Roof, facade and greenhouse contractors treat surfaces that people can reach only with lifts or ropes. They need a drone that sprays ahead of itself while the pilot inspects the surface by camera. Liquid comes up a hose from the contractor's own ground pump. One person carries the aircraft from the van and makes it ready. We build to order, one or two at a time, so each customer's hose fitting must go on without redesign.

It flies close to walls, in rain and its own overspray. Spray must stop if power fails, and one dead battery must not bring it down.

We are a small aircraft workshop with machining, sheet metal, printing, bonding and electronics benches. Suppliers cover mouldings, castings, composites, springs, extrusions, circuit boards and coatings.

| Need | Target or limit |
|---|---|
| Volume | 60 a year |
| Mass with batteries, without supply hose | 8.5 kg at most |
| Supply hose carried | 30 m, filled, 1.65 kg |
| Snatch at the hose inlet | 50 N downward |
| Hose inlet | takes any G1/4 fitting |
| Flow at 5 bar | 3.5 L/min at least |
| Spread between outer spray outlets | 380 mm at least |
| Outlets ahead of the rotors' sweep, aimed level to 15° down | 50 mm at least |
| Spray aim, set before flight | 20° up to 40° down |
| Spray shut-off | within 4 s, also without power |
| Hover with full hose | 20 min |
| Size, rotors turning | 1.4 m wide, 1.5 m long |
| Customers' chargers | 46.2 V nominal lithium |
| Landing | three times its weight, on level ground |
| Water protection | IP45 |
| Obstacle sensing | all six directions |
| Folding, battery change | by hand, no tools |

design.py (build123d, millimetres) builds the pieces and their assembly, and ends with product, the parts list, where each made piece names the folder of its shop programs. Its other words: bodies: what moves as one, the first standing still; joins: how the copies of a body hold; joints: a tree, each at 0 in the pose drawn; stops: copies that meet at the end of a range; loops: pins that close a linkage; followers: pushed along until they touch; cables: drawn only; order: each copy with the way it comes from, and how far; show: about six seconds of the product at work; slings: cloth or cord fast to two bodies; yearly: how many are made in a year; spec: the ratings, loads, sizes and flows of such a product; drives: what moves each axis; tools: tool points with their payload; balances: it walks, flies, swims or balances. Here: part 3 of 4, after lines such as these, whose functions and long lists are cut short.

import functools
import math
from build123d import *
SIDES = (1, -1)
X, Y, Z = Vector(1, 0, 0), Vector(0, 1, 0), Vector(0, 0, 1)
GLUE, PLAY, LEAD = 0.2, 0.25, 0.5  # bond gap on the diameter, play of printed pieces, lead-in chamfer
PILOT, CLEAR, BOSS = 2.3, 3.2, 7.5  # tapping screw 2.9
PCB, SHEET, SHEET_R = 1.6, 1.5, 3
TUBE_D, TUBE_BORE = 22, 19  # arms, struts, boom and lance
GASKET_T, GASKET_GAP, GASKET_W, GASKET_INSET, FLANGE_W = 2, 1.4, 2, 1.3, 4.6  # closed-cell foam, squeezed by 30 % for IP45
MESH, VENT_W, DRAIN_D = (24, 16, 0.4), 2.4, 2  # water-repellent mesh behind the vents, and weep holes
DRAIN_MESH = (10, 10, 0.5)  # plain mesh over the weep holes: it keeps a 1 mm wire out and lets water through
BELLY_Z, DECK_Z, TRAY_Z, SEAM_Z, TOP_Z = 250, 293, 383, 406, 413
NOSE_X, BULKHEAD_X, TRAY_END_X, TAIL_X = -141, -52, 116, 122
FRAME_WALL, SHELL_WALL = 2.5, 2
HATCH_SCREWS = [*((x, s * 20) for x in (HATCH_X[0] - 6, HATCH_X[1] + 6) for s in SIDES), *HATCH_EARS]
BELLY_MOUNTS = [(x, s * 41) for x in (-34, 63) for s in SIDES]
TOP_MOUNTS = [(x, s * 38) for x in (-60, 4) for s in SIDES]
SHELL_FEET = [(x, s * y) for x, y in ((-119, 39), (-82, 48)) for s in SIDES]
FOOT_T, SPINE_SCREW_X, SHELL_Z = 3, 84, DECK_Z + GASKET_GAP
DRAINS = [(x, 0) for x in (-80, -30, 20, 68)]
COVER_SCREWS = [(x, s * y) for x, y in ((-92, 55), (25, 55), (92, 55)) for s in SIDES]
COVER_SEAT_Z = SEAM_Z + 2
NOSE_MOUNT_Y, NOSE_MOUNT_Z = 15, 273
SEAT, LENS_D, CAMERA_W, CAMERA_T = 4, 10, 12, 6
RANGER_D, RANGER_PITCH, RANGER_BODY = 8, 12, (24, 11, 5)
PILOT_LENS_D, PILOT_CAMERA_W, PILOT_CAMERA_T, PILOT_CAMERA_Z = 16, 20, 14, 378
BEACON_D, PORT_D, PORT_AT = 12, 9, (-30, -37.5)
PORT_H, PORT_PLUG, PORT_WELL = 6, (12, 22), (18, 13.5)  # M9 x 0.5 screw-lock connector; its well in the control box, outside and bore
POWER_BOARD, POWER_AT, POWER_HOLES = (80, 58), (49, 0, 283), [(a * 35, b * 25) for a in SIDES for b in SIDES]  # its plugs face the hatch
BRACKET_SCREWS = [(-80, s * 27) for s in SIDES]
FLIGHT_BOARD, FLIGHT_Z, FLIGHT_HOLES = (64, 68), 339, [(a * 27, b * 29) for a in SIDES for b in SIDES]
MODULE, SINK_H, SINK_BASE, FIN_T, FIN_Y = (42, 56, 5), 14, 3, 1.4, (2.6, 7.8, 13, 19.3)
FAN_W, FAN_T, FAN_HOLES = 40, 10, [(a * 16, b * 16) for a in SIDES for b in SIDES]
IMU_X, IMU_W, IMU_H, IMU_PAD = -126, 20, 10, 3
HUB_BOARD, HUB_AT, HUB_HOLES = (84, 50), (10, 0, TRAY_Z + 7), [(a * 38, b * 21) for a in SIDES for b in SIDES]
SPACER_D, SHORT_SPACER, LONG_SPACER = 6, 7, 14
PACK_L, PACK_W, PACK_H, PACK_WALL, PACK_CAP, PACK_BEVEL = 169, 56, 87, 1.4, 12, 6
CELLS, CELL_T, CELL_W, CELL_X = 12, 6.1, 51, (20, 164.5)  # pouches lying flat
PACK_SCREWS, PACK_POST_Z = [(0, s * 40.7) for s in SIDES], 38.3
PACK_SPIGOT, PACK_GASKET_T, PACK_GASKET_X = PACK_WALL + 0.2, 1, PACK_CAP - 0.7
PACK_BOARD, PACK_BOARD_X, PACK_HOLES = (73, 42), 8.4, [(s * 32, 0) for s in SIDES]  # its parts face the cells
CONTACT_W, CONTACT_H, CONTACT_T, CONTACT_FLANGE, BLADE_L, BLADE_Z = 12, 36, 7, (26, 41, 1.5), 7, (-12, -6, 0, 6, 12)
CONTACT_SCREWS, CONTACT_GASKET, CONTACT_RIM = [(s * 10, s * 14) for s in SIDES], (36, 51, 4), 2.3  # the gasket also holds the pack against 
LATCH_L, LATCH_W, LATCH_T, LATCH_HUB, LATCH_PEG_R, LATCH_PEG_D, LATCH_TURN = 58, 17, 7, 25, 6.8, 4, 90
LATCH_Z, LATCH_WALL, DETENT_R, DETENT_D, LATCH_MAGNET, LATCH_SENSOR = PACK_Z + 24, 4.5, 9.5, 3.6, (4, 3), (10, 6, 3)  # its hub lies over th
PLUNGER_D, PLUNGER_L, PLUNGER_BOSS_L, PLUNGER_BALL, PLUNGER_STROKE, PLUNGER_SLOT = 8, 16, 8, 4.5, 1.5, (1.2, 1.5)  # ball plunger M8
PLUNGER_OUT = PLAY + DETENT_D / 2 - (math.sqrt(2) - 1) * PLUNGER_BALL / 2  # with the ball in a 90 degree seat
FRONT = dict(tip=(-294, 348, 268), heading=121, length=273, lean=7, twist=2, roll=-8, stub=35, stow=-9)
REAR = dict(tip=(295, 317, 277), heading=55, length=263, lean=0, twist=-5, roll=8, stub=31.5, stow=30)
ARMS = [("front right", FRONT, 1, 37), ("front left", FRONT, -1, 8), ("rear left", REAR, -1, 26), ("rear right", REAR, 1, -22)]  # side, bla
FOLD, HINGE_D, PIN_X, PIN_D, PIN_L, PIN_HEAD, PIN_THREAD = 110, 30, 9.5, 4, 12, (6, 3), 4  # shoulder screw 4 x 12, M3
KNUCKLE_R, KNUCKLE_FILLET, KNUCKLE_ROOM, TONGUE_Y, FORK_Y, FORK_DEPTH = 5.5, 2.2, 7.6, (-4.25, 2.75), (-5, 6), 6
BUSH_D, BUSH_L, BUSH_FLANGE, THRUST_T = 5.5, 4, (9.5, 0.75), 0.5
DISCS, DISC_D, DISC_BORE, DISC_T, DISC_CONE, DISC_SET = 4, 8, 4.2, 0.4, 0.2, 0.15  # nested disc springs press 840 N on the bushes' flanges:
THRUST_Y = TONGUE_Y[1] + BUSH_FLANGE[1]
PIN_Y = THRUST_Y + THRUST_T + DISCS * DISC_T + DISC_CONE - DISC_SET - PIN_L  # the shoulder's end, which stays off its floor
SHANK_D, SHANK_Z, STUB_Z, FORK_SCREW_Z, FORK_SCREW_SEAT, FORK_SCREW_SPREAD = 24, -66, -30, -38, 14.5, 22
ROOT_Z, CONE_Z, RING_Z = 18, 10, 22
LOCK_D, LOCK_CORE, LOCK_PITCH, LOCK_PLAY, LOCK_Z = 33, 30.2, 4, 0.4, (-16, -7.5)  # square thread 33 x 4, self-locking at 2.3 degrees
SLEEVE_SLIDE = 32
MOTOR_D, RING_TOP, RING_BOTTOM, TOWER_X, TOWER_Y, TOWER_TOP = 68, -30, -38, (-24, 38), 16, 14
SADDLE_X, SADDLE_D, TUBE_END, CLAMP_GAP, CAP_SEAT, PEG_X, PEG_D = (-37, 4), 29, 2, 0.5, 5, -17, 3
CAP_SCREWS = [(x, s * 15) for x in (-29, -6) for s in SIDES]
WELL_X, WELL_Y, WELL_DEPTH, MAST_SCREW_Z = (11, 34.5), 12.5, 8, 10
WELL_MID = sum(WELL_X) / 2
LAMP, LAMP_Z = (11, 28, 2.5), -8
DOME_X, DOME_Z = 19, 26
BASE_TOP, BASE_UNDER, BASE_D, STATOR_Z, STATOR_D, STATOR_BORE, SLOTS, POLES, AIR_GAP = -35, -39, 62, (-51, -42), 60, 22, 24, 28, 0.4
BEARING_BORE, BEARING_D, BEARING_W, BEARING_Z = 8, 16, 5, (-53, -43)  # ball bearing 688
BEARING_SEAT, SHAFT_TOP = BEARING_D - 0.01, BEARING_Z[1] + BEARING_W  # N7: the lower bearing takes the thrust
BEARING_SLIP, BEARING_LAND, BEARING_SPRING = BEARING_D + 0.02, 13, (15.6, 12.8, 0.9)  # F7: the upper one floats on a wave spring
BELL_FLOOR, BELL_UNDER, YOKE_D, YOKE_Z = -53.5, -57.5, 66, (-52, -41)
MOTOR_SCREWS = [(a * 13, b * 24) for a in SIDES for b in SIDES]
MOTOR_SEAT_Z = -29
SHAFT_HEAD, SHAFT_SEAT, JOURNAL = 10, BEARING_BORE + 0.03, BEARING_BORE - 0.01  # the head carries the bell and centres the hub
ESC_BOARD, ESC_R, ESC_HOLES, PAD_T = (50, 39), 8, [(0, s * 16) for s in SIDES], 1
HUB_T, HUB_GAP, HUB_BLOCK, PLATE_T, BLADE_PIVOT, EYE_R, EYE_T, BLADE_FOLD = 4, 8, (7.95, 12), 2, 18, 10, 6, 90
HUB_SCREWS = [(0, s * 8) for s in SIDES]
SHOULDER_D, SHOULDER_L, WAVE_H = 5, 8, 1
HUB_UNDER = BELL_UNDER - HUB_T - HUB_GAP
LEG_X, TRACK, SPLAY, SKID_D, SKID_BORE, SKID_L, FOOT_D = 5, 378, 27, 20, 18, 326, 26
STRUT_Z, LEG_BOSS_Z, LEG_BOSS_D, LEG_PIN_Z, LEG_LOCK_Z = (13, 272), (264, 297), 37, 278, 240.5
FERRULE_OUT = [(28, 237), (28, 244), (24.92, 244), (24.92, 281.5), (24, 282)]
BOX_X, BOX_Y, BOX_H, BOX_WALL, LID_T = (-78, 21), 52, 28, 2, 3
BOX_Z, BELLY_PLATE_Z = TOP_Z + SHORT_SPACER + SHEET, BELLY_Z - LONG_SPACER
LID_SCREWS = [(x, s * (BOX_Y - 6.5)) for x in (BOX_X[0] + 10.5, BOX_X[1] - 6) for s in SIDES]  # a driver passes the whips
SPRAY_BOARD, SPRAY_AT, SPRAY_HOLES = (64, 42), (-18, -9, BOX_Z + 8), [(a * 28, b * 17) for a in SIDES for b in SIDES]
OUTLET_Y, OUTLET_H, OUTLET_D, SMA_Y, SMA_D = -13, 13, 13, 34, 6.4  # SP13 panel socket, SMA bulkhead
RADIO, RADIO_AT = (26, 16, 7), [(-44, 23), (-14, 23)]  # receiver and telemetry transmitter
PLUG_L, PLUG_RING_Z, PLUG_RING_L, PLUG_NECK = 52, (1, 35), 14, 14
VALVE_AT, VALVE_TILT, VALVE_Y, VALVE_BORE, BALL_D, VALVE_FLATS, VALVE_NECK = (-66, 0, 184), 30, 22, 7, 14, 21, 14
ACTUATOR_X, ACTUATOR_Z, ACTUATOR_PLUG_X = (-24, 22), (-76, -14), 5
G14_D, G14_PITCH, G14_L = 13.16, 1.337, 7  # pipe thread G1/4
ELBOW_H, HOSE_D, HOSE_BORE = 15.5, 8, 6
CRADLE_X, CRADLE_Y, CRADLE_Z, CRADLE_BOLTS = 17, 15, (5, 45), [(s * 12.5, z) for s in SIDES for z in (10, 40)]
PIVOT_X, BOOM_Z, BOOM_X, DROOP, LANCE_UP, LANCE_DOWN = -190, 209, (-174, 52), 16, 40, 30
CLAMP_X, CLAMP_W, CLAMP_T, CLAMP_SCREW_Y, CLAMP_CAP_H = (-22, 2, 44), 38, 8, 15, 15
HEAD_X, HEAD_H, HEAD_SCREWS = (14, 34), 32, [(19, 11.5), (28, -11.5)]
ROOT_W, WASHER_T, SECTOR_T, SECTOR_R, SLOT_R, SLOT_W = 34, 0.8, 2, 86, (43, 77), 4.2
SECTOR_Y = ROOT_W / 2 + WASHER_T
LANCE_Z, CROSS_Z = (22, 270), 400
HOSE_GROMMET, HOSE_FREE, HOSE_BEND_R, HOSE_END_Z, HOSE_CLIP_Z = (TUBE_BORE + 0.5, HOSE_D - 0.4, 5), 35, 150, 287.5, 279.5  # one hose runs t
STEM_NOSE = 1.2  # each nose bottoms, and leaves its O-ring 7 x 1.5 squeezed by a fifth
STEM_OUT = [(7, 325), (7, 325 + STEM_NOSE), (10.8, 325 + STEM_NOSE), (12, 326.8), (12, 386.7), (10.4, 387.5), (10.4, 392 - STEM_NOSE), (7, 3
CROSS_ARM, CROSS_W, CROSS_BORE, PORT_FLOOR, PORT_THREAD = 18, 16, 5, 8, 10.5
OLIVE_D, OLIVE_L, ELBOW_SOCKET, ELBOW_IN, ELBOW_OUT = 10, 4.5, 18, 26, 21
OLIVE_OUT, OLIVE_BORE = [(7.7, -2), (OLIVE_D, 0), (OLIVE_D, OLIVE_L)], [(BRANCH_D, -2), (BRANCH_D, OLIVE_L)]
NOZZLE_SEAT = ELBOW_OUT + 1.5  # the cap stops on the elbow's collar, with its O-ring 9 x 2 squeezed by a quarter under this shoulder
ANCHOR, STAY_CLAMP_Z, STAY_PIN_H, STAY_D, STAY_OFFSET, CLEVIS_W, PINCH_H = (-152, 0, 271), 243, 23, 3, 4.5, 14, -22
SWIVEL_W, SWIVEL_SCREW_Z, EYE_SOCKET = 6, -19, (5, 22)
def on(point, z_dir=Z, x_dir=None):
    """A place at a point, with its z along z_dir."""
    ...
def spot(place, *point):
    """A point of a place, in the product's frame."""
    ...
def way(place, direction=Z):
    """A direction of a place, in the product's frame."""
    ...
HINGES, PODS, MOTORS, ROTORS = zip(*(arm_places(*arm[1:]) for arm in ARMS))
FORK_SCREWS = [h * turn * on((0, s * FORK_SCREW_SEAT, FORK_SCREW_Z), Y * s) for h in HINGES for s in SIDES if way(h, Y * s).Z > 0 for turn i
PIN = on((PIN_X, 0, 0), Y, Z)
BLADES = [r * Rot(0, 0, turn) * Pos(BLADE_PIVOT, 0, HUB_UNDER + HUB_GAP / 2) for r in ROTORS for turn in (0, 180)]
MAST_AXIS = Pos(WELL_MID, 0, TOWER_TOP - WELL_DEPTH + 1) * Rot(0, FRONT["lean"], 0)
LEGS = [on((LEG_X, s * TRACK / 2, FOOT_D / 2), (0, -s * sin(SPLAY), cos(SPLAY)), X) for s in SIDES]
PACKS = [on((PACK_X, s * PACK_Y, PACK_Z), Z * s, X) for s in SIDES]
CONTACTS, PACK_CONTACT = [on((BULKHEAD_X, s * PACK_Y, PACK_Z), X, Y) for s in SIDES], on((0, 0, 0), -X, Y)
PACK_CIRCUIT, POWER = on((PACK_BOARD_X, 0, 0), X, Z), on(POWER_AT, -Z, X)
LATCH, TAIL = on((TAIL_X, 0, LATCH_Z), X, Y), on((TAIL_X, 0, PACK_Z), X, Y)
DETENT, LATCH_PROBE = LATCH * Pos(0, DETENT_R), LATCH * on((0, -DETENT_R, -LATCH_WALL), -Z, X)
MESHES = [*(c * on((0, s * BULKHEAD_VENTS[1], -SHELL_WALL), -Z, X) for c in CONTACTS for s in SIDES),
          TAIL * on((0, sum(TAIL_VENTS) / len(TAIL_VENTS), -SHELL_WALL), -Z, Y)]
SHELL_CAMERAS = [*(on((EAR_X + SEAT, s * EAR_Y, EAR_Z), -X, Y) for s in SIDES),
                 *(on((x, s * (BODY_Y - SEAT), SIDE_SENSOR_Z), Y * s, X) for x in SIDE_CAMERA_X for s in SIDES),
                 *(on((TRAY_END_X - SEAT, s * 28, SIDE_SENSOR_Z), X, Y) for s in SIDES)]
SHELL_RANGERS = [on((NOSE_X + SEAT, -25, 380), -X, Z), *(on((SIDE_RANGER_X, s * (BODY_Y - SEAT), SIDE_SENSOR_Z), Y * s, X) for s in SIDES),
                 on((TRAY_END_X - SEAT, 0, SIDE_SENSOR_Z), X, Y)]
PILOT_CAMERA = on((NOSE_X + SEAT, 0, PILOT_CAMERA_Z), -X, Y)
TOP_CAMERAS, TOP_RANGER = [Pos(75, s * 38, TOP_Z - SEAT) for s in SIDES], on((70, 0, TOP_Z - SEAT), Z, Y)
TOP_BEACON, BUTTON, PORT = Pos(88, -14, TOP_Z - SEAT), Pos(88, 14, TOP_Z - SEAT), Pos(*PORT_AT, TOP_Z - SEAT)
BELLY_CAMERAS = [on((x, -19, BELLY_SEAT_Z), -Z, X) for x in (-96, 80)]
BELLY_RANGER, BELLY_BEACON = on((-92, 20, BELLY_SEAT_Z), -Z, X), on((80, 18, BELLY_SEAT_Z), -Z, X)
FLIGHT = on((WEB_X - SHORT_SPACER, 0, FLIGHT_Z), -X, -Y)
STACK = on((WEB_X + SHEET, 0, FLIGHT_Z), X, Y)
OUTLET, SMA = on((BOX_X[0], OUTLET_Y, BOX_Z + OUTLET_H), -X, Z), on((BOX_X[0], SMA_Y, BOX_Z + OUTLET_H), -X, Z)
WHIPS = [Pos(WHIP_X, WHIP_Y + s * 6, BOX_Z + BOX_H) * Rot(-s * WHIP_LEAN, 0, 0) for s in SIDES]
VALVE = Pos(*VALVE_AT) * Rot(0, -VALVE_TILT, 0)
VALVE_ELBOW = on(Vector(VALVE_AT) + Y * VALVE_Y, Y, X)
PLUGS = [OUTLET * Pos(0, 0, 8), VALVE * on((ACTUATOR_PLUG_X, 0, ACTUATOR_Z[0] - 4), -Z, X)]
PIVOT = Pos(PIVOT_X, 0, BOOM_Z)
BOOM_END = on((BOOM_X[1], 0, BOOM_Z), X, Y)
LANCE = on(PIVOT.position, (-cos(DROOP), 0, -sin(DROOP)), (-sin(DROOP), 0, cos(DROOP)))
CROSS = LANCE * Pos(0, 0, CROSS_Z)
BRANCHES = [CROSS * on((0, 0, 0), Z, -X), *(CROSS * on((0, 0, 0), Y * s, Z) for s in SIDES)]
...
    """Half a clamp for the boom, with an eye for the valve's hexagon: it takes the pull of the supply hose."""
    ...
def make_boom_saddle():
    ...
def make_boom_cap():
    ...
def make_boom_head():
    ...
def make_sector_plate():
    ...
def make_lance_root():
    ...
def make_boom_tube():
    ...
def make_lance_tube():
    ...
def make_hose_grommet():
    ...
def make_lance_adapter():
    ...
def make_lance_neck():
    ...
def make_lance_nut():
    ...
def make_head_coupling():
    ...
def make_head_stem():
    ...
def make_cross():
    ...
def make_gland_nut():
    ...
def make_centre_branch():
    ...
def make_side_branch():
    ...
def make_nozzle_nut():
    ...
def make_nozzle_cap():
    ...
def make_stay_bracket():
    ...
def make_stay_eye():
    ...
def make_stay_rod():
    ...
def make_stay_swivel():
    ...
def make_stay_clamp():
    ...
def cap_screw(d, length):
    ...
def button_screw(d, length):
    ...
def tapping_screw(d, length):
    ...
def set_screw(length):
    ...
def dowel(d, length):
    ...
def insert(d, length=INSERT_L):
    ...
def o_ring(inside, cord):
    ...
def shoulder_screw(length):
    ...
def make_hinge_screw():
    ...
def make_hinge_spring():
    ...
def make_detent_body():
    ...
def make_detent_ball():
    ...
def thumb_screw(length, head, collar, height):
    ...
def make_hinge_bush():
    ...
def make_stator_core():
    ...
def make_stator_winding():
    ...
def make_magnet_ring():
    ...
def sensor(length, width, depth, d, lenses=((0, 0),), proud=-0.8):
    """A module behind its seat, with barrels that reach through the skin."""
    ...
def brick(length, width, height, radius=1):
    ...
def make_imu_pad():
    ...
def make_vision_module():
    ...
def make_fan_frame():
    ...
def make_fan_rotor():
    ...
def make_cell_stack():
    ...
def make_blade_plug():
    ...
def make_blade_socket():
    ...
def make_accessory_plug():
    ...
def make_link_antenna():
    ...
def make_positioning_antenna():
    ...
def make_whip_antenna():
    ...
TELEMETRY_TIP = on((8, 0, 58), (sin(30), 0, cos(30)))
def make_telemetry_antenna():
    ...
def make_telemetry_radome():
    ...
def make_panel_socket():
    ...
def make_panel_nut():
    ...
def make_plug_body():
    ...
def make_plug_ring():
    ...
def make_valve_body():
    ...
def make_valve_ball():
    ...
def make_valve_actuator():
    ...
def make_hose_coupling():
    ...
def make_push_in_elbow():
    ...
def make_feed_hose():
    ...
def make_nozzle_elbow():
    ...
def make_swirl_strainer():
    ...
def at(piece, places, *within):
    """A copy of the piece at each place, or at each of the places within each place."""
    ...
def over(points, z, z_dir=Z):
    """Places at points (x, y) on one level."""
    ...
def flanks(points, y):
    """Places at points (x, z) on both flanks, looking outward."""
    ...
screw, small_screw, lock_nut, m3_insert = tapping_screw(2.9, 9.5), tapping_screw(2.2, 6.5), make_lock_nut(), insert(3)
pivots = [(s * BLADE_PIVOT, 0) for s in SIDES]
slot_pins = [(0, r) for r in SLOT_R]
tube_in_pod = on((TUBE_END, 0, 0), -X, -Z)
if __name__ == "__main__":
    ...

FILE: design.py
    assembly = Compound(children=[
        Pos() * make_core_frame(),  # Core frame-1
        Pos() * make_upper_shell(),  # Upper shell-1
        Pos() * make_top_cover(),  # Top cover-1
        Pos() * make_belly_cover(),  # Belly cover-1
        Pos(0, 0, DECK_Z) * make_shell_gasket(),  # Shell gasket-1
        Pos(0, 0, SEAM_Z - GASKET_GAP) * make_cover_gasket(),  # Cover gasket-1
        Pos(0, 0, BELLY_Z + GASKET_GAP - GASKET_T) * make_hatch_gasket(),  # Hatch gasket-1
        *at(brick(*MESH), MESHES),  # Vent mesh
        *at(brick(*DRAIN_MESH), over(DRAINS, BELLY_Z)),  # Drain mesh
        *at(screw, [*over(SHELL_FEET, DECK_Z + FOOT_T), on((SPINE_SCREW_X, 0, DECK_Z - FRAME_WALL), -Z)]),  # Shell screw
        *at(small_screw, over(COVER_SCREWS, COVER_SEAT_Z)),  # Cover screw
        *at(screw, over(HATCH_SCREWS, BELLY_Z - SHELL_WALL, -Z)),  # Hatch screw
        *at(m3_insert, over(BELLY_MOUNTS, BELLY_Z, -Z)),  # Belly insert
        *at(m3_insert, over(TOP_MOUNTS, TOP_Z)),  # Top insert
        *at(m3_insert, [on((NOSE_X, s * NOSE_MOUNT_Y, NOSE_MOUNT_Z), -X) for s in SIDES]),  # Nose insert
        *at(sensor(CAMERA_W, CAMERA_W, CAMERA_T, LENS_D), SHELL_CAMERAS + TOP_CAMERAS + BELLY_CAMERAS),  # Vision camera
        *at(sensor(*RANGER_BODY, RANGER_D, RANGER_LENSES), [*SHELL_RANGERS, TOP_RANGER, BELLY_RANGER]),  # Infrared ranger
        PILOT_CAMERA * sensor(PILOT_CAMERA_W, PILOT_CAMERA_W, PILOT_CAMERA_T, PILOT_LENS_D),  # Pilot camera-1
        *at(sensor(BEACON_D + 3, BEACON_D + 3, 3, BEACON_D, proud=1.5), [TOP_BEACON, BELLY_BEACON]),  # Beacon
        BUTTON * sensor(BEACON_D + 3, BEACON_D + 3, 3, BEACON_D, proud=0.5),  # Power button-1
        PORT * sensor(CAMERA_W, CAMERA_W, CAMERA_T, PORT_D, proud=PORT_H),  # Accessory port-1
        POWER * make_power_board(),  # Power board-1
        *at(screw, [POWER], *over(POWER_HOLES, PCB)),  # Power board screw
        Pos(*HUB_AT) * make_hub_board(),  # Hub board-1
        *at(small_screw, [Pos(*HUB_AT)], *over(HUB_HOLES, PCB)),  # Hub board screw
        Pos() * make_avionics_bracket(),  # Avionics bracket-1
        *at(screw, over(BRACKET_SCREWS, DECK_Z + SHEET)),  # Bracket screw
        FLIGHT * make_flight_board(),  # Flight board-1
        *at(ring(SPACER_D, CLEAR, SHORT_SPACER), [*(FLIGHT * p for p in over(FLIGHT_HOLES, -SHORT_SPACER)), *over(TOP_MOUNTS, TOP_Z)]),  # Short spacer
        *at(button_screw(3, 16), [FLIGHT], *over(FLIGHT_HOLES, PCB)),  # Flight board screw
        *at(lock_nut, [FLIGHT], *over(FLIGHT_HOLES, -SHORT_SPACER - SHEET, -Z)),  # Flight board nut
        STACK * make_vision_module(),  # Vision module-1
        STACK * Pos(0, 0, MODULE[2]) * make_heat_sink(),  # Heat sink-1
        STACK * Pos(0, 0, MODULE[2] + SINK_H) * make_fan_frame(),  # Fan frame-1
        STACK * Pos(0, 0, MODULE[2] + SINK_H) * make_fan_rotor(),  # Fan rotor-1
        *at(cap_screw(3, 35), [STACK], *over(FAN_HOLES, MODULE[2] + SINK_H + FAN_T)),  # Fan screw
        *at(lock_nut, [STACK], *over(FAN_HOLES, -SHEET, -Z)),  # Fan nut
        Pos(IMU_X, 0, DECK_Z) * make_imu_pad(),  # IMU pad-1
        Pos(IMU_X, 0, DECK_Z + IMU_PAD) * brick(IMU_W, IMU_W, IMU_H, 2),  # Inertial unit-1
        *at(make_blade_plug(), CONTACTS),  # Blade plug
        *at(small_screw, CONTACTS, *over(CONTACT_SCREWS, CONTACT_FLANGE[2])),  # Plug screw
        *at(make_contact_gasket(), CONTACTS, Pos(0, 0, CONTACT_RIM)),  # Contact gasket
        *at(make_battery_case(), PACKS),  # Battery case
        *at(make_battery_cap(), PACKS),  # Battery cap
        *at(make_pack_gasket(), PACKS, on((PACK_GASKET_X, 0, 0), X, Y)),  # Pack gasket
        *at(make_cell_stack(), PACKS),  # Cell stack
        *at(make_cell_pad(), PACKS, on((CELL_X[1], 0, 0), X, Y)),  # Cell pad
        *at(make_swell_pad(), PACKS, *(on((sum(CELL_X) / 2, 0, s * (PACK_H / 2 - PACK_WALL)), -Z * s, X) for s in SIDES)),  # Swell pad
        *at(small_screw, PACKS, *(on((PACK_CAP - 2, *p), -X) for p in PACK_SCREWS)),  # Pack screw
        *at(make_pack_board(), PACKS, PACK_CIRCUIT),  # Pack board
        *at(small_screw, PACKS, *(PACK_CIRCUIT * p for p in over(PACK_HOLES, PCB))),  # Pack board screw
        *at(make_blade_socket(), PACKS, PACK_CONTACT),  # Blade socket
        *at(small_screw, PACKS, *(PACK_CONTACT * p for p in over(CONTACT_SCREWS, CONTACT_FLANGE[2]))),  # Socket screw
        LATCH * make_battery_latch(),  # Battery latch-1
        LATCH * insert(4),  # Latch insert-1
        LATCH * Pos(0, 0, LATCH_T) * ring(10, 5.3, SHOULDER_L - LATCH_T),  # Latch washer-1
        LATCH * shoulder_screw(SHOULDER_L),  # Latch screw-1
        DETENT * insert(PLUNGER_D, PLUNGER_BOSS_L),  # Detent insert-1
        DETENT * make_detent_body(),  # Detent body-1
        DETENT * Pos(0, 0, PLUNGER_OUT - PLUNGER_STROKE) * make_detent_ball(),  # Detent ball-1
        LATCH * Pos(0, -DETENT_R, LEAD) * dowel(*LATCH_MAGNET),  # Latch magnet-1
        LATCH_PROBE * brick(*LATCH_SENSOR),  # Latch sensor-1
        *at(make_arm_fork(), HINGES),  # Arm fork
        *at(make_cable_grommet(), HINGES, Pos(0, 0, SHANK_Z + 2)),  # Cable grommet
        *at(button_screw(3, 6), FORK_SCREWS),  # Fork screw
        *at(o_ring(TUBE_D, 1.5), HINGES, Pos(0, 0, RING_Z)),  # Sleeve ring
        *at(make_hinge_screw(), HINGES, PIN * Pos(0, 0, PIN_Y)),  # Hinge screw
        *at(make_hinge_washer(), HINGES, PIN * Pos(0, 0, THRUST_Y)),  # Hinge washer
        *at(make_hinge_spring(), HINGES, *(PIN * Pos(0, 0, THRUST_Y + THRUST_T + k * DISC_T) for k in range(DISCS))),  # Hinge spring
        *at(make_arm_root(), HINGES),  # Arm root
        *at(make_hinge_bush(), HINGES, *(on((PIN_X, y, 0), Y * s) for y, s in zip(TONGUE_Y[::-1], SIDES))),  # Hinge bush
        *at(make_lock_sleeve(), HINGES),  # Lock sleeve
        *at(make_front_arm_tube(), PODS[:2], tube_in_pod),  # Front arm tube
        *at(make_rear_arm_tube(), PODS[2:], tube_in_pod),  # Rear arm tube
        *at(make_front_pod(), PODS[:2]),  # Front pod
        *at(make_rear_pod(), PODS[2:]),  # Rear pod
        *at(make_pod_cap(), PODS),  # Pod cap
        *at(tapping_screw(2.9, 13), PODS, *over(CAP_SCREWS, CAP_SEAT)),  # Pod screw
        *at(brick(*LAMP, 2), MOTORS, on((TOWER_X[1] - 2, 0, LAMP_Z), X, Y)),  # Arm lamp
        *at(make_antenna_mast(), MOTORS[:2]),  # Antenna mast
        *at(make_link_antenna(), MOTORS[:2], MAST_AXIS),  # Link antenna
        *at(make_dome_base(), MOTORS[2:]),  # Dome base
        *at(make_antenna_dome(), MOTORS[2:], Pos(DOME_X, 0, 0)),  # Antenna dome
        *at(make_positioning_antenna(), MOTORS[2:], Pos(DOME_X, 0, DOME_Z)),  # Positioning antenna
        *at(small_screw, MOTORS, *flanks([(WELL_MID, MAST_SCREW_Z)], TOWER_Y - 1.5)),  # Mast screw
        *at(make_motor_base(), MOTORS),  # Motor base
        *at(cap_screw(3, 10), MOTORS, *over(MOTOR_SCREWS, MOTOR_SEAT_Z)),  # Motor screw
        *at(make_thermal_pad(), MOTORS, Pos(0, 0, BASE_TOP)),  # Thermal pad
        *at(make_speed_controller(), MOTORS, Pos(0, 0, BASE_TOP + PAD_T)),  # Speed controller
        *at(cap_screw(2.5, 6), MOTORS, *over(ESC_HOLES, BASE_TOP + PAD_T + PCB)),  # Controller screw
        *at(make_stator_core(), MOTORS),  # Stator core
        *at(make_stator_winding(), MOTORS),  # Stator winding
        *at(ring(BEARING_D, 11, BEARING_W), MOTORS, *(Pos(0, 0, z) for z in BEARING_Z)),  # Bearing outer ring
        *at(ring(*BEARING_SPRING), MOTORS, Pos(0, 0, BEARING_Z[1] - BEARING_SPRING[2])),  # Bearing wave washer
        *at(ring(10.6, BEARING_BORE, BEARING_W), ROTORS, *(Pos(0, 0, z) for z in BEARING_Z)),  # Bearing inner ring
        *at(make_bearing_spacer(), ROTORS, Pos(0, 0, BEARING_Z[0] + BEARING_W)),  # Bearing spacer
        *at(ring(SHAFT_HEAD, BEARING_BORE + 0.1, BEARING_Z[0] - BELL_FLOOR), ROTORS, Pos(0, 0, BELL_FLOOR)),  # Bell shim
        *at(make_motor_bell(), ROTORS),  # Motor bell
        *at(make_magnet_ring(), ROTORS),  # Magnet ring
        *at(make_motor_shaft(), ROTORS),  # Motor shaft
        *at(ring(9, 4.3, 0.8), ROTORS, Pos(0, 0, SHAFT_TOP)),  # Shaft washer
        *at(button_screw(4, 8), ROTORS, Pos(0, 0, SHAFT_TOP + 0.8)),  # Shaft screw
        *at(make_propeller_hub(), ROTORS, Pos(0, 0, HUB_UNDER)),  # Propeller hub
        *at(make_clamp_plate(), ROTORS, Pos(0, 0, HUB_UNDER - PLATE_T)),  # Clamp plate
        *at(button_screw(3, 18), ROTORS, *over(HUB_SCREWS, HUB_UNDER - PLATE_T, -Z)),  # Hub screw
        *at(button_screw(4, 14), ROTORS, *over(pivots, HUB_UNDER - PLATE_T, -Z)),  # Blade screw
        *at(make_blade_bush(), ROTORS, *over(pivots, HUB_UNDER)),  # Blade bush
        *at(ring(16, 8.4, 1), BLADES, Pos(0, 0, EYE_T / 2)),  # Blade washer
        *at(ring(16, 8.4, WAVE_H), BLADES, Pos(0, 0, -HUB_GAP / 2)),  # Blade wave washer
        *at(make_anticlockwise_blade(), BLADES[0:2] + BLADES[4:6]),  # Anticlockwise blade
        *at(make_clockwise_blade(), BLADES[2:4] + BLADES[6:8]),  # Clockwise blade
        *at(make_leg_socket(), LEGS),  # Leg socket
        *at(dowel(3, 36), LEGS, on((0, -18, LEG_PIN_Z), Y)),  # Leg pin
        *at(make_leg_ferrule(), LEGS),  # Leg ferrule
        *at(make_leg_collar(), LEGS),  # Leg collar
        *at(thumb_screw(6, 12, 5, 7.5), LEGS, on((FERRULE_OUT[0][0] / 2 + 6, 0, LEG_LOCK_Z), X)),  # Collar screw
        *at(make_leg_strut(), LEGS, Pos(0, 0, STRUT_Z[0])),  # Leg strut
        *at(make_leg_tee(), LEGS),  # Leg tee
        *at(make_skid(), LEGS, on((-SKID_L / 2, 0, 0), X, Y)),  # Skid
        *at(make_skid_cap(), LEGS, *(on((s * SKID_L / 2, 0, 0), X * s) for s in SIDES)),  # Skid cap
        Pos(0, 0, BOX_Z) * make_top_plate(),  # Top plate-1
        Pos() * make_control_box(),  # Control box-1
        *at(button_screw(3, 16), over(TOP_MOUNTS, BOX_Z + BOX_WALL)),  # Box screw
        Pos(*PORT_AT, TOP_Z) * make_port_gasket(),  # Port gasket-1
        Pos(*PORT_AT, TOP_Z) * make_accessory_plug(),  # Accessory plug-1
        Pos(0, 0, BOX_Z + BOX_H - GASKET_GAP) * make_lid_gasket(),  # Lid gasket-1
        Pos() * make_box_lid(),  # Box lid-1
        *at(small_screw, over(LID_SCREWS, BOX_Z + BOX_H + LID_T / 2)),  # Lid screw
        Pos(*SPRAY_AT) * make_spray_board(),  # Spray board-1
        *at(small_screw, [Pos(*SPRAY_AT)], *over(SPRAY_HOLES, PCB)),  # Spray board screw
        Pos(*RADIO_AT[0], BOX_Z + BOX_WALL) * brick(*RADIO),  # Receiver-1
        Pos(*RADIO_AT[1], BOX_Z + BOX_WALL) * brick(*RADIO),  # Telemetry transmitter-1
        *at(make_whip_antenna(), WHIPS),  # Whip antenna
        SMA * make_telemetry_antenna(),  # Telemetry antenna-1
        SMA * TELEMETRY_TIP * make_telemetry_radome(),  # Telemetry radome-1
        OUTLET * make_panel_socket(),  # Panel socket-1
        OUTLET * on((0, 0, -BOX_WALL), -Z, Y) * make_panel_nut(),  # Panel nut-1
        *at(make_plug_body(), PLUGS),  # Plug body
        *at(make_plug_ring(), PLUGS, *(Pos(0, 0, z) for z in PLUG_RING_Z)),  # Plug ring
        Pos(0, 0, BELLY_PLATE_Z) * make_belly_plate(),  # Belly plate-1
        *at(ring(SPACER_D, CLEAR, LONG_SPACER), over(BELLY_MOUNTS, BELLY_PLATE_Z)),  # Long spacer
        *at(thumb_screw(20, 14, 12, 21), over(BELLY_MOUNTS, BELLY_PLATE_Z - SHEET, -Z)),  # Belly screw

        *at(make_boom_saddle(), [on((x, 0, BOOM_Z), X, Y) for x in CLAMP_X]),  # Boom saddle
        *at(make_boom_cap(), [on((x, 0, BOOM_Z), X, -Y) for x in CLAMP_X]),  # Boom cap
        *at(cap_screw(3, 20), over(SADDLE_SCREWS, BOOM_Z - CLAMP_CAP_H, -Z)),  # Boom screw
        *at(button_screw(3, 8), over(SADDLE_SCREWS, BELLY_PLATE_Z)),  # Saddle screw
        *at(make_valve_cradle(), [on(VALVE_AT, Z, X * s) for s in SIDES]),  # Valve cradle
        *at(cap_screw(3, 35), [Pos(*VALVE_AT)], *flanks(CRADLE_BOLTS, CRADLE_Y)[4:]),  # Cradle screw
        *at(lock_nut, [Pos(*VALVE_AT)], *flanks(CRADLE_BOLTS, CRADLE_Y)[:4]),  # Cradle nut
        VALVE * make_valve_body(),  # Valve body-1
        VALVE * make_valve_ball(),  # Valve ball-1
        VALVE * make_valve_actuator(),  # Valve actuator-1
        VALVE * on((0, -VALVE_Y, 0), -Y, X) * make_hose_coupling(),  # Hose coupling-1
        VALVE_ELBOW * make_push_in_elbow(),  # Outlet elbow-1
        Pos() * make_feed_hose(),  # Feed hose-1
        *at(make_hose_grommet(), [BOOM_END * Pos(0, 0, -HOSE_GROMMET[2]), PIVOT * on((HOSE_FREE, 0, 0), X), LANCE * Pos(0, 0, HOSE_FREE)]),  # Hose grommet
        on((BOOM_X[0], 0, BOOM_Z), X) * make_boom_tube(),  # Boom tube-1
        PIVOT * make_boom_head(),  # Boom head-1
        *at(make_sector_plate(), [PIVOT], *(on((0, y, 0), -Y, X) for y in (SECTOR_Y + SECTOR_T, -SECTOR_Y))),  # Sector plate
        *at(screw, [PIVOT], *flanks(HEAD_SCREWS, SECTOR_Y + SECTOR_T)),  # Sector screw
        LANCE * make_lance_root(),  # Lance root-1
        *at(insert(4), [LANCE], *flanks([(0, 0)], ROOT_W / 2)),  # Pivot insert
        *at(ring(10, 5.3, WASHER_T), [LANCE], *flanks([(0, 0)], ROOT_W / 2)),  # Pivot washer
        *at(shoulder_screw(3), [LANCE], *flanks([(0, 0)], ROOT_W / 2)),  # Pivot screw
        *at(insert(4), [LANCE], *flanks(slot_pins, ROOT_W / 2)),  # Slot insert
        *at(ring(9, 4.3, WASHER_T), [LANCE], *flanks(slot_pins, ROOT_W / 2)),  # Slot washer
        *at(button_screw(4, 8), [LANCE], *flanks(slot_pins, SECTOR_Y + SECTOR_T)),  # Slot screw
        LANCE * Pos(0, 0, LANCE_Z[0]) * make_lance_tube(),  # Lance tube-1
        LANCE * make_lance_adapter(),  # Lance adapter-1
        LANCE * Pos(0, 0, HOSE_CLIP_Z) * ring(HOSE_D + 1.2, HOSE_D - 0.2, 6),  # Hose clip-1
        LANCE * make_lance_neck(),  # Lance neck-1
        LANCE * make_lance_nut(),  # Lance nut-1
        LANCE * make_head_coupling(),  # Head coupling-1
        *at(o_ring(7, 1.5), [LANCE], Pos(0, 0, STEM_OUT[0][1] + STEM_NOSE / 2), Pos(0, 0, STEM_OUT[-1][1] - STEM_NOSE / 2)),  # Stem seal
        LANCE * make_head_stem(),  # Head stem-1
        CROSS * Rot(0, 90, 0) * make_cross(),  # Cross-1
        *at(make_gland_nut(), BRANCHES),  # Gland nut
        *at(revolved(OLIVE_OUT, OLIVE_BORE), [*(b * Pos(0, 0, PORT_FLOOR) for b in BRANCHES), *(n * NOZZLE_INLET * Pos(0, 0, ELBOW_IN) for n in NOZZLES)]),  # Olive
        BRANCHES[0] * make_centre_branch(),  # Centre branch-1
        *at(make_side_branch(), BRANCHES[1:]),  # Side branch
        *at(make_nozzle_nut(), NOZZLES, NOZZLE_INLET),  # Nozzle nut
        *at(make_nozzle_elbow(), NOZZLES),  # Nozzle elbow
        *at(o_ring(9, 2), NOZZLES, Pos(0, 0, ELBOW_OUT + 0.75)),  # Nozzle seal
        *at(make_swirl_strainer(), NOZZLES, Pos(0, 0, NOZZLE_SEAT)),  # Swirl strainer
        *at(make_nozzle_cap(), NOZZLES),  # Nozzle cap
        Pos() * make_stay_bracket(),  # Stay bracket-1
        *at(button_screw(3, 10), [on((NOSE_X - 5, s * NOSE_MOUNT_Y, NOSE_MOUNT_Z), -X) for s in SIDES]),  # Stay bracket screw
        *at(button_screw(3, 20), [on(Vector(p) - Y * CLEVIS_W / 2, -Y) for p in (ANCHOR, STAY_PIN)]),  # Stay bolt
        *at(lock_nut, [on(Vector(p) + Y * CLEVIS_W / 2, Y) for p in (ANCHOR, STAY_PIN)]),  # Stay nut
        STAY * make_stay_eye(),  # Stay eye-1
        STAY * Pos(0, 0, EYE_SOCKET[0]) * make_stay_rod(),  # Stay rod-1
        SWIVEL * Rot(90, 0, 0) * make_stay_swivel(),  # Stay swivel-1
        SWIVEL * on((STAY_D / 2 + 5, 0, SWIVEL_SCREW_Z), X) * set_screw(5),  # Swivel screw-1
        LANCE * Pos(0, 0, STAY_CLAMP_Z) * make_stay_clamp(),  # Stay clamp-1
        LANCE * on((PINCH_H, -5, STAY_CLAMP_Z), -Y) * button_screw(3, 16),  # Pinch screw-1
        LANCE * on((PINCH_H, 5, STAY_CLAMP_Z), Y) * lock_nut,  # Pinch nut-1
    ])


# The product

def of(piece, count=1, k=0):
    """The names of the k-th set of so many copies of a piece."""
    return [f"{piece}-{k * count + n + 1}" for n in range(count)]


def one(piece, k=0):
    return f"{piece}-{k + 1}"


def male(d, pitch, start, end):
    """A thread between two points, or between two heights on the z axis."""
    start, end = ([0, 0, p] if isinstance(p, (int, float)) else list(p) for p in (start, end))
    return {"male": True, "d": d, "pitch": pitch, "from": start, "to": end}


def female(*sizes):
    return {**male(*sizes), "male": False}


def made(material, finish, *names, **more):
    return {name: {"folder": name.lower().replace(" ", "_"), "material": material, "finish": finish, **more} for name in names}


def standard(size, *names, finish="blackened steel"):
    return {name: {"bought": size, "finish": finish} for name in names}


def unit(name, sold_as, material, finish, grams, **more):
    return {name: {"bought": sold_as, "material": material, "finish": finish, "grams": grams, **more}}


def carbon_stock(name, d, inside, length, ends="ends sealed"):
    """Stock carbon-epoxy tube or rod, which its supplier cuts to length."""
    stock = f"roll-wrapped carbon fibre tube {d} x {inside}, 70 GPa" if inside else f"pultruded carbon fibre rod {d}, 120 GPa"
    return unit(name, f"{stock}, cut to {length} mm, {ends}", "carbon fibre epoxy", CARBON, round(CARBON_DENSITY * math.pi / 4 * (d ** 2 - inside ** 2) * length, 1))


# Carbon corrodes bare aluminium in the wet: its bonds are toughened epoxy with 0.1 mm glass beads, and it is sealed with epoxy under clamps
CARBON_DENSITY = 1.55e-3  # g/mm3
GREY, DARK, BLACK, CARBON, ANODISED = "#3d3e40 plastic", "#29292b plastic", "#1b1b1c plastic", "#272626 plastic", "black anodised"
LAMINATE = "G10 laminate"
ARM_TUBE_ENDS = "ends chamfered, drilled and sealed"
G14_STUD = [male(G14_D, G14_PITCH, 0, -G14_L)]
FRAMELESS = "frameless outrunner motor 6009, 24 slots, 28 poles, 130 KV, 52 V, 20 A"
BALL_VALVE = "ball valve G1/4 with gear motor actuator, 24 V 3 W, 10 bar, shuts without power"
FAN, SP13_PLUG, SP13_SOCKET = "axial fan 40 x 40 x 10, 12 V, 11 m3/h", "cable plug SP13, 3 pins, 250 V 13 A", "panel socket SP13, 3 pins, 250 V 13 A"
TELEMETRY_ANTENNA = "telemetry antenna 5.8 GHz on SMA bulkhead"
BALL_PLUNGER = "ball plunger M8 x 16, slot, steel, 15 to 30 N"

PIECES = {
    **made("PA12", GREY, "Core frame", "Upper shell", "Top cover", "Belly cover"),
    **made("PA12", DARK, "Battery case", "Battery latch", "Front pod", "Rear pod", "Pod cap", "Antenna mast", "Dome base", "Antenna dome", "Leg tee"),
    **made("PA12", BLACK, "Battery cap", "Control box", "Box lid", "Valve cradle", "Boom head", "Lance root", "Stay bracket", "Stay eye", "Stay clamp"),
    **made(LAMINATE, "#3a3938 plastic", "Sector plate"),
    **made("PA6-GF30", "#333334 plastic", "Anticlockwise blade", "Clockwise blade"),
    **made("rubber EPDM", "black rubber", "Skid cap", "Cable grommet", "Hose grommet"),
    **made("silicone", "grey rubber", "Thermal pad"),
    **made("foam", "black rubber", "IMU pad", "Cell pad", "Swell pad", "Cover gasket", "Shell gasket", "Hatch gasket", "Contact gasket", "Pack gasket", "Lid gasket", "Port gasket"),
    **made("FR4", "green plastic", "Power board", "Flight board", "Hub board", "Pack board", "Spray board", "Speed controller"),
    **made("aluminium 5052-H32", "aluminium", "Avionics bracket", "Top plate", "Belly plate"),
    **made("aluminium 5052-H32", ANODISED, "Clamp plate"),
    **made("aluminium 6063-T6", "aluminium", "Heat sink"),
    **made("aluminium 7075-T6", ANODISED, "Arm fork", "Arm root", "Propeller hub", "Blade bush"),
    **made("PA6-GF30", DARK, "Lock sleeve"),
    **made("aluminium 6061-T6", ANODISED, "Motor base", "Motor bell", "Leg ferrule", "Boom saddle", "Boom cap", "Stay swivel"),
    **made("stainless steel 303", "stainless steel", "Motor shaft", "Bearing spacer"),
    **made("stainless steel 304", "stainless steel", "Centre branch", "Side branch", "Hinge washer"),
    **made("aluminium 6061-T6", ANODISED, "Leg socket", threads=[male(30, 1.5, 244, 258)]),
    **made("aluminium 6061-T6", ANODISED, "Leg collar", threads=[female(30, 1.5, 260.5, 243.5)]),
    **made("aluminium 6061-T6", ANODISED, "Lance adapter", threads=[male(24, 1.5, 285.25, 270)]),
    **made("aluminium 6061-T6", "aluminium", "Lance neck", threads=[male(12, 1, 325, 312)]),
    **made("aluminium 6061-T6", ANODISED, "Head stem", threads=[male(12, 1, 326.2, 340), male(12, 1, 387.5, 380)]),
    **made("aluminium 6061-T6", ANODISED, "Cross", threads=[female(12, 1, port * CROSS_ARM, port * PORT_THREAD) for port in (X, Y, -X, -Y)]),
    **made("aluminium 6061-T6", ANODISED, "Gland nut", threads=[male(12, 1, 12.5, 18.5)]),
    **made("acetal (POM)", BLACK, "Lance nut", threads=[female(24, 1.5, 268, 288)]),
    **made("acetal (POM)", BLACK, "Head coupling", threads=[female(12, 1, 314, 338)]),
    **made("acetal (POM)", BLACK, "Nozzle nut", threads=[female(14, 1, 15, 28)]),
    **made("acetal (POM)", BLACK, "Nozzle cap", threads=[female(14, 1, 9, 23)]),
    **standard("TAPPING 2.9x9.5", "Shell screw", "Hatch screw", "Power board screw", "Bracket screw", "Sector screw"),
    **standard("TAPPING 2.2x6.5", "Cover screw", "Hub board screw", "Pack board screw", "Pack screw", "Mast screw", "Lid screw", "Spray board screw", "Plug screw", "Socket screw"),
    **standard("TAPPING 2.9x13", "Pod screw"),
    **standard("ISO7380 M3x6", "Fork screw"),
    **standard("ISO7380 M3x8", "Saddle screw"),
    **standard("ISO7380 M3x10", "Stay bracket screw"),
    **standard("ISO7380 M3x16", "Flight board screw", "Box screw", "Pinch screw"),
    **standard("ISO7380 M3x18", "Hub screw"),
    **standard("ISO7380 M3x20", "Stay bolt"),
    **standard("ISO7380 M4x8", "Shaft screw", "Slot screw"),
    **standard("ISO7380 M4x14", "Blade screw"),
    **standard("ISO4762 M2.5x6", "Controller screw"),
    **standard("ISO4762 M3x10", "Motor screw"),
    **standard("ISO4762 M3x35", "Fan screw", "Cradle screw"),
    **standard("ISO4762 M3x20", "Boom screw"),
    **standard("ISO4026 M3x5", "Swivel screw"),
    **standard("ISO10511 M3", "Flight board nut", "Fan nut", "Cradle nut", "Pinch nut", "Stay nut", finish="stainless steel"),
    **standard("ISO7089 M4", "Shaft washer", finish="stainless steel"),
    **standard("NYLON M5", "Latch washer", finish="white plastic"),
    **standard("NYLON M4", "Slot washer", finish="white plastic"),
    **standard("INSERT M3x5", "Belly insert", "Top insert", "Nose insert", finish="brass"),
    **standard("INSERT M4x5", "Latch insert", "Slot insert", "Pivot insert", finish="brass"),
    **standard("INSERT M8x8", "Detent insert", finish="brass"),
    **standard("ISO2338 3x36", "Leg pin", finish="stainless steel"),
    **standard("BEARING 688", "Bearing outer ring", "Bearing inner ring", finish="stainless steel"),
    **standard("ORING 22x1.5", "Sleeve ring", finish="black rubber"),
    **standard("ORING 7x1.5", "Stem seal", finish="black rubber"),
    **standard("ORING 9x2", "Nozzle seal", finish="black rubber"),
    **carbon_stock("Front arm tube", TUBE_D, TUBE_BORE, arm_tube_length(FRONT), ARM_TUBE_ENDS),
    **carbon_stock("Rear arm tube", TUBE_D, TUBE_BORE, arm_tube_length(REAR), ARM_TUBE_ENDS),
    **carbon_stock("Leg strut", TUBE_D, TUBE_BORE, STRUT_Z[1] - STRUT_Z[0]),
    **carbon_stock("Skid", SKID_D, SKID_BORE, SKID_L),
    **carbon_stock("Boom tube", TUBE_D, TUBE_BORE, BOOM_X[1] - BOOM_X[0]),
    **carbon_stock("Lance tube", TUBE_D, TUBE_BORE, LANCE_Z[1] - LANCE_Z[0]),
    **carbon_stock("Stay rod", STAY_D, 0, STAY_ROD_L),
    **unit("Hinge screw", "shoulder screw 4 x 12, M3, head 6 x 3", "stainless steel", "stainless steel", 2, threads=[male(3, 0.5, 0, -PIN_THREAD)]),
    **unit("Latch screw", "shoulder screw 5 x 8, M4, low head", "stainless steel", "stainless steel", 2.7, threads=[male(4, 0.7, 0, -HUB_T)]),
    **unit("Collar screw", "knurled thumb screw M3 x 6, with collar, head 12 x 7.5", "steel", "blackened steel", 3.5, threads=[male(3, 0.5, 0, -6)]),
    **unit("Belly screw", "knurled knob screw M3 x 20, with collar, head 14 x 21", "steel and PA6", BLACK, 3.5, threads=[male(3, 0.5, 0, -20)]),
    **unit("Pivot screw", "shoulder screw 5 x 3, M4, low head", "stainless steel", "blackened steel", 1.9, threads=[male(4, 0.7, 0, -HUB_T)]),
    **unit("Hinge spring", "disc spring DIN 2093 A, 8 x 4.2 x 0.4, 210 N", "spring steel", "blackened steel", 0.11, flexible=True),
    **unit("Bearing wave washer", "wave spring washer 15.6 x 12.8 x 0.2, free height 1.9, 20 N at 0.9", "spring steel", "blackened steel", 0.1),
    **unit("Blade wave washer", "wave washer 8.4 x 16 x 0.25, free height 1.8, 50 N at 1", "stainless spring steel 301", "stainless steel", 0.3),
    **unit("Blade washer", "ptfe washer M8, 8.4 x 16 x 1", "PTFE", "white plastic", 0.3),
    **unit("Detent body", BALL_PLUNGER, "mild steel", "blackened steel", 4.8, threads=[male(PLUNGER_D, 1.25, -PLUNGER_L, 0)]),
    **unit("Detent ball", BALL_PLUNGER, "hardened steel", "hardened steel", 0.4),
    **unit("Latch magnet", "disc magnet 4 x 3, N42", "NdFeB", "nickel", 0.3),
    **unit("Latch sensor", "Hall switch sensor module 3.3 V 0.01 W", "PBT", BLACK, 0.4),
    **unit("Short spacer", "aluminium round spacer M3 x 7, plain, outside 6", "aluminium", ANODISED, 0.4),
    **unit("Long spacer", "aluminium round spacer M3 x 14, plain, outside 6", "aluminium", "aluminium", 0.8),
    **unit("Vent mesh", "self-adhesive water-repellent vent mesh 24 x 16", "PET", BLACK, 0.1),
    **unit("Drain mesh", "woven stainless steel mesh, openings 0.8, wire 0.25, cut to 10 x 10", "stainless steel", "stainless steel", 0.1),
    **unit("Bell shim", "bearing shim 8 x 10 x 0.5", "stainless steel", "stainless steel", 0.1),
    **unit("Pivot washer", "ptfe washer M5, 5.3 x 10 x 0.8", "PTFE", "white plastic", 0.1),
    **unit("Hinge bush", "flanged plain bush 4 x 5.5 x 4, flange 9.5, plastic", "filled pa6 with solid lubricant", "dark grey plastic", 0.12),
    **unit("Stator core", FRAMELESS, "silicon steel", "steel", 105),
    **unit("Stator winding", FRAMELESS, "copper", "copper", 38),
    **unit("Magnet ring", FRAMELESS, "steel and NdFeB", "nickel", 36),
    **unit("Vision camera", "stereo vision camera module, USB 2.0, 3.3 V 0.2 W", "glass and plastic", "#08090c plastic", 2),
    **unit("Infrared ranger", "infrared time-of-flight sensor 8 m, 3.3 V 0.3 W", "glass and plastic", "#0c0708 plastic", 3),
    **unit("Pilot camera", "FPV camera module 145 deg, 5 V 1 W", "glass and plastic", "#1a1010 plastic", 12),
    **unit("Beacon", "LED beacon module 12 to 24 V 0.5 W", "PC", "clear", 2),
    **unit("Arm lamp", "LED navigation lamp module 12 V 0.2 W", "PC", "#c9c4c0 plastic", 1.5),
    **unit("Power button", "sealed push button 12 mm, 60 V 50 mA", "PBT", BLACK, 2),
    **unit("Accessory port", "sealed accessory connector M9, 24 V 4 A", "PBT", BLACK, 3, threads=[male(PORT_D, 0.5, SEAT + PORT_H, SEAT)]),
    **unit("Accessory plug", "sealed cable plug M9, 24 V 4 A", "PBT", BLACK, 4, threads=[female(PORT_D, 0.5, LEAD, PORT_H)]),
    **unit("Vision module", "vision processor and 2.4/5.8 GHz radio module, 24 V 10 W", "aluminium and FR4", "nickel", 28),
    **unit("Inertial unit", "dual inertial and barometer sensor module 3.3 V 0.5 W", "aluminium", "aluminium", 14),
    **unit("Fan frame", FAN, "pbt, glass-filled", BLACK, 9.9),
    **unit("Fan rotor", FAN, "pbt, glass-filled, on a steel ring magnet", "dark grey plastic", 6.8),
    **unit("Cell stack", "stack of 12 lithium pouch cells in series with thermistor, 46.2 V, 5.935 Ah", "lithium polymer", "aluminium", 1190),
    **unit("Blade plug", "battery blade connector, plug, 5 poles, 60 V 60 A", "PBT and brass", BLACK, 9),
    **unit("Blade socket", "battery blade connector, receptacle with floating contacts, 5 poles, 60 V 60 A", "PBT and brass", BLACK, 8),
    **unit("Link antenna", "sleeve dipole antenna 2.4/5.8 GHz", "brass and ABS", "brass", 5),
    **unit("Positioning antenna", "RTK GNSS helix antenna 36 x 36", "ceramic and FR4", "copper", 18),
    **unit("Whip antenna", "whip antenna 2.4 GHz, 5 x 48", "brass and ABS", BLACK, 2),
    **unit("Telemetry antenna", TELEMETRY_ANTENNA, "brass", "brass", 6),
    **unit("Telemetry radome", TELEMETRY_ANTENNA, "ABS", "#c0392b plastic", 1),
    **unit("Receiver", "radio control receiver module 2.4 GHz, 5 V 0.3 W", "FR4", BLACK, 4),
    **unit("Telemetry transmitter", "telemetry transmitter module 5.8 GHz 25 mW, 5 V 0.8 W", "FR4", "nickel", 5),
    **unit("Panel socket", SP13_SOCKET, "PA66", BLACK, 5, threads=[male(OUTLET_D, 1, 0, -11), male(OUTLET_D, 1, 2.5, 14)]),
    **unit("Panel nut", SP13_SOCKET, "PA66", BLACK, 1, threads=[female(OUTLET_D, 1, 0, 4)]),
    **unit("Plug body", SP13_PLUG, "PA66", BLACK, 9, threads=[female(OUTLET_D, 1, 0, 6)]),
    **unit("Plug ring", SP13_PLUG, "PA66", "#2a4bd0 plastic", 1.5),
    **unit("Valve body", BALL_VALVE, "PA6-GF30", BLACK, 22, threads=[female(G14_D, G14_PITCH, Y * s * VALVE_Y, Y * s * (VALVE_Y - 10)) for s in SIDES]),
    **unit("Valve ball", BALL_VALVE, "stainless steel", "stainless steel", 9),
    **unit("Valve actuator", BALL_VALVE, "ABS", BLACK, 110,
           threads=[male(OUTLET_D, 1, *((ACTUATOR_PLUG_X, 0, ACTUATOR_Z[0] - z) for z in (0, 10)))]),
    **unit("Hose coupling", "quick coupling plug DN7.2, G1/4 with captive seal, 35 bar", "brass", "brass", 24, threads=G14_STUD),
    **unit("Outlet elbow", "push-in elbow G1/4, 8 mm tube, swivelling, 10 bar", "brass", BLACK, 21, threads=G14_STUD),
    **unit("Feed hose", "polyurethane hose 8 x 6, 10 bar", "TPU", "clear", 28, tube=HOSE_D),
    **unit("Hose clip", "stepless ear clip 9.5", "stainless steel", "stainless steel", 1),
    **unit("Olive", "plastic compression olive for 7 mm tube, 60 deg", "acetal (POM)", "white plastic", 0.3),
    **unit("Nozzle elbow", "sprayer nozzle body 45 deg, M14 x 1, 10 bar", "acetal (POM)", BLACK, 6,
           threads=[male(14, 1, ELBOW_OUT, 9), male(14, 1, spot(NOZZLE_INLET, 0, 0, ELBOW_IN), spot(NOZZLE_INLET, 0, 0, 16))]),
    **unit("Swirl strainer", "nozzle swirl disc with strainer, 9.4 mm", "acetal (POM)", "white plastic", 0.3),
}


def join(how, host, *copies):
    return [[copy, host, how] for copy in copies]


def locked(host, *screws):
    return join("glue", host, *screws)  # medium thread lock, which a key undoes


def heat_set(host, *inserts):
    return join("press", host, *inserts)  # knurled inserts, melted in


def put(copies, direction=None, travel=30, **more):
    step = {"put": [copies] if isinstance(copies, str) else copies, **more}
    return step if direction is None else {**step, "from": list(direction), "travel": travel}


def group(name, *steps):
    return {"group": name, "steps": list(steps)}


def hinge(name, parent, place, axis=Z, **more):
    return {"name": name, "type": "hinge", "on": parent, "moves": name, "at": place.position, "axis": way(place, axis), **more}


def cable(d, *legs, finish="black rubber"):
    """Each leg is a body, a place and the points there; a point may carry a direction."""
    through = [[body, spot(place, *p[:3]), *(way(place, v) for v in p[3:])] for body, place, *points in legs for p in points]
    return {"d": d, "finish": finish, "through": through}


BODIES, JOINS, JOINTS, STOPS, DRIVES, ARM_ORDER = {"frame": ["Core frame-1"]}, [], [], [], [], []
UNLOCKED = 360 * SLEEVE_SLIDE / LOCK_PITCH

for k, (name, arm, side, heading) in enumerate(ARMS):
    end, j = ("Front", k) if arm is FRONT else ("Rear", k - 2)
    fork, root, sleeve, tube, pod = one("Arm fork", k), one("Arm root", k), one("Lock sleeve", k), one(f"{end} arm tube", j), one(f"{end} pod", j)
    base, bell, shaft, hub = one("Motor base", k), one("Motor bell", k), one("Motor shaft", k), one("Propeller hub", k)
    outer, inner, bushes, washers, waves = (of(p, 2, k) for p in ("Bearing outer ring", "Bearing inner ring", "Hinge bush", "Blade washer", "Blade wave washer"))
    blades = of("Clockwise blade" if k % 2 else "Anticlockwise blade", 2, k // 2)
    thrust, springs, ring_seal, preload = one("Hinge washer", k), of("Hinge spring", DISCS, k), one("Sleeve ring", k), one("Bearing wave washer", k)
    out, pin, up = way(HINGES[k]), way(HINGES[k], Y), way(MOTORS[k])
    if arm is FRONT:
        aerial = [one("Antenna mast", j), one("Link antenna", j)]
        aerial_steps = [put(aerial[0]), put(aerial[1], -way(MOTORS[k] * MAST_AXIS), 80)]
    else:
        aerial = [one("Dome base", j), one("Positioning antenna", j), one("Antenna dome", j)]
        aerial_steps = [put(aerial[0]), put(aerial[1], up), put(aerial[2], up, 50)]
    BODIES[f"{name} arm"] = [root, tube, pod, base, preload, *bushes, *outer, *aerial, *of("Pod screw", 4, k), *of("Motor screw", 4, k), *of("Mast screw", 2, k), *of("Controller screw", 2, k),
                             *(one(p, k) for p in ("Pod cap", "Arm lamp", "Thermal pad", "Speed controller", "Stator core", "Stator winding"))]
    BODIES[f"{name} lock"] = [sleeve, ring_seal]
    BODIES[f"{name} rotor"] = [bell, shaft, hub, *inner, *washers, *waves, *of("Hub screw", 2, k), *of("Blade screw", 2, k), *of("Blade bush", 2, k),
                               *(one(p, k) for p in ("Magnet ring", "Bell shim", "Bearing spacer", "Shaft washer", "Shaft screw", "Clamp plate"))]
    JOINS += [*join("glue", "Core frame-1", fork), *join("press", fork, one("Cable grommet", k)), *join("press", root, *bushes), *join("glue", root, tube),
              *join("clamp", tube, pod, one("Pod cap", k)), *join("glue", pod, one("Arm lamp", k)), *join("glue", *aerial), *join("glue", base, one("Stator core", k)),
              *join("press", base, outer[0]), *join("press", bell, shaft), *join("glue", bell, one("Magnet ring", k)),
              *locked(bell, *of("Hub screw", 2, k)), *locked(shaft, one("Shaft screw", k)), *locked(hub, *of("Blade screw", 2, k)),
              *locked(base, *of("Motor screw", 4, k), *of("Controller screw", 2, k)), *locked(fork, one("Hinge screw", k), *of("Fork screw", 2, k))]
    stowed = {f"{name} lock": UNLOCKED, f"{name} rotor": side * (arm["heading"] + arm["stow"]) + 90 - heading,
              f"{name} blade 1": BLADE_FOLD, f"{name} blade 2": -BLADE_FOLD}
    # The sleeve is a union nut that clamps the open hinge. It leaves the fork's thread after two and a half turns and is slid back along the tube, which its O-ring grips
    JOINTS += [hinge(f"{name} arm", "frame", HINGES[k] * PIN, range=[0, FOLD], after=stowed, holds_by=[thrust, bushes[0]]),
               hinge(f"{name} lock", f"{name} arm", HINGES[k], type="screw", pitch=LOCK_PITCH, range=[0, UNLOCKED], comes_out=True, holds_by=[ring_seal, tube]),
               hinge(f"{name} rotor", f"{name} arm", MOTORS[k] * Pos(0, 0, STATOR_Z[1]))]
    STOPS += [{"joint": f"{name} arm", "at": angle, "between": [root, fork]} for angle in (0, FOLD)]
    for n, wing in enumerate(blades):
        BODIES[f"{name} blade {n + 1}"] = [wing]
        JOINTS.append(hinge(f"{name} blade {n + 1}", f"{name} rotor", BLADES[2 * k + n], range=[-BLADE_FOLD, BLADE_FOLD], holds_by=[waves[n], wing]))
        STOPS += [{"joint": f"{name} blade {n + 1}", "at": s * BLADE_FOLD, "between": [wing, hub]} for s in SIDES]
    # 130 rpm/V gives 0.073 N m an ampere: 9.5 A rated, 19 A peak; 5,000 rpm gives 49 N
    # Hover takes 0.55 N m in front and 0.51 behind; with the full hose, at 9 kg, 0.71 at the front left, 0.69 at the front right and 0.6 behind
    DRIVES.append({"joint": f"{name} rotor", "by": [one("Stator core", k), one("Magnet ring", k)], "rated": 0.7, "peak": 1.4, "speed": 30000})
    ARM_ORDER += [
        group(f"{name} bell", put(bell), put(shaft, -up), put(one("Bell shim", k), up), put(one("Magnet ring", k), up)),
        group(f"{name} motor", put(base), put([outer[0], inner[0]], -up), put([one("Bearing spacer", k), preload], up), put([outer[1], inner[1]], up),
              put([one("Stator core", k), one("Stator winding", k)], -up), put(f"@{name} bell", -up), put(one("Shaft washer", k), up), put(one("Shaft screw", k), up),
              put(one("Thermal pad", k), up), put(one("Speed controller", k), up), put(of("Controller screw", 2, k), up)),
        group(f"{name} propeller", put(hub), put(of("Blade bush", 2, k), -up), put(washers, -up), put(blades, -up), put(waves, -up),  # a pair of blades weighs alike to 0.05 g
              put(one("Clamp plate", k), -up), put(of("Blade screw", 2, k), -up)),
        group(f"{name} aerial", *aerial_steps), group(f"{name} lock", put(sleeve), put(ring_seal, out, 10)),
        group(f"{name} arm", put(root), put(bushes[0], pin), put(bushes[1], -pin), put(thrust, pin), *(put(spring, pin) for spring in springs),
              put(fork, -out), put(one("Hinge screw", k), pin), put(one("Cable grommet", k), -out), put(tube, out, 40),
              put(f"@{name} lock", path=[list(out * 3 * LOCK_PITCH), list(out * 290)], lead=LOCK_PITCH, at=list(HINGES[k].position)),
              put(pod, path=[list(way(PODS[k], -Z) * 40)]), put(one("Pod cap", k), way(PODS[k])), put(of("Pod screw", 4, k), way(PODS[k])),
              put(f"@{name} motor", -up), put(of("Motor screw", 4, k), up), put(one("Arm lamp", k), way(MOTORS[k], X)), put(f"@{name} aerial", up),
              *(put(copy, way(MOTORS[k], Y * s)) for copy, s in zip(of("Mast screw", 2, k), SIDES)), put(f"@{name} propeller", -up), put(of("Hub screw", 2, k), -up)),
    ]

BODIES.update({
    **{f"{name} battery": [*(one(p, k) for p in ("Battery case", "Battery cap", "Pack gasket", "Cell stack", "Cell pad", "Pack board", "Blade socket")),
                           *(c for p in ("Pack board screw", "Pack screw", "Socket screw", "Swell pad") for c in of(p, 2, k))]
       for k, name in enumerate(("right", "left"))},
    "latch": ["Battery latch-1", "Latch magnet-1"],
    "detent": ["Detent ball-1"],
    "valve": ["Valve ball-1"],
    "lance": [*map(one, ("Lance root", "Lance tube", "Lance adapter", "Hose clip", "Lance neck", "Lance nut", "Head coupling", "Head stem", "Cross", "Centre branch", "Stay clamp", "Pinch screw", "Pinch nut")),
              "Stay bolt-2", "Stay nut-2", "Hose grommet-3", *of("Olive", 6), *of("Gland nut", 3),
              *(c for p in ("Pivot insert", "Pivot washer", "Pivot screw", "Stem seal", "Side branch") for c in of(p, 2)),
              *(c for p in ("Slot insert", "Slot washer", "Slot screw") for c in of(p, 4))],
    "stay": ["Stay eye-1", "Stay rod-1"],
    "swivel": ["Stay swivel-1", "Swivel screw-1"],
})

JOINTS += [
    hinge("latch", "frame", LATCH, range=[0, LATCH_TURN], holds_by=["Detent ball-1", "Battery latch-1"]),  # it clicks in at both ends; 0.35 N m turns it out
    hinge("detent", "frame", DETENT, -Z, type="slide", range=[PLUNGER_OUT - PLUNGER_STROKE, PLUNGER_OUT]),
    *(hinge(f"{name} battery", "frame", place, X, type="slide", range=[0, PACK_L], comes_out=True, after={"latch": LATCH_TURN}) for name, place in zip(("right", "left"), PACKS)),
    hinge("valve", "frame", VALVE, range=[0, 90]),
    hinge("lance", "frame", LANCE, Y, range=[-LANCE_DOWN, LANCE_UP], holds_by=["Slot washer-2", "Sector plate-1"], lifted=True),  # set by hand, with the slot and swivel screws slack
    hinge("stay", "frame", STAY, Y),
    hinge("swivel", "stay", SWIVEL, type="slide", range=[-42, 17], holds_by=["Swivel screw-1", "Stay rod-1"]),
]
STOPS += [*({"joint": "lance", "at": angle, "between": ["Slot screw-2", "Sector plate-1"]} for angle in (-LANCE_DOWN, LANCE_UP)),
          *({"joint": "latch", "at": angle, "between": ["Battery latch-1", "Upper shell-1"]} for angle in (0, LATCH_TURN))]
DRIVES.append({"joint": "valve", "by": ["Valve actuator-1", "Valve ball-1"], "rated": 1.5, "peak": 2, "speed": 30})

CAMERAS, RANGERS = of("Vision camera", 12), of("Infrared ranger", 6)
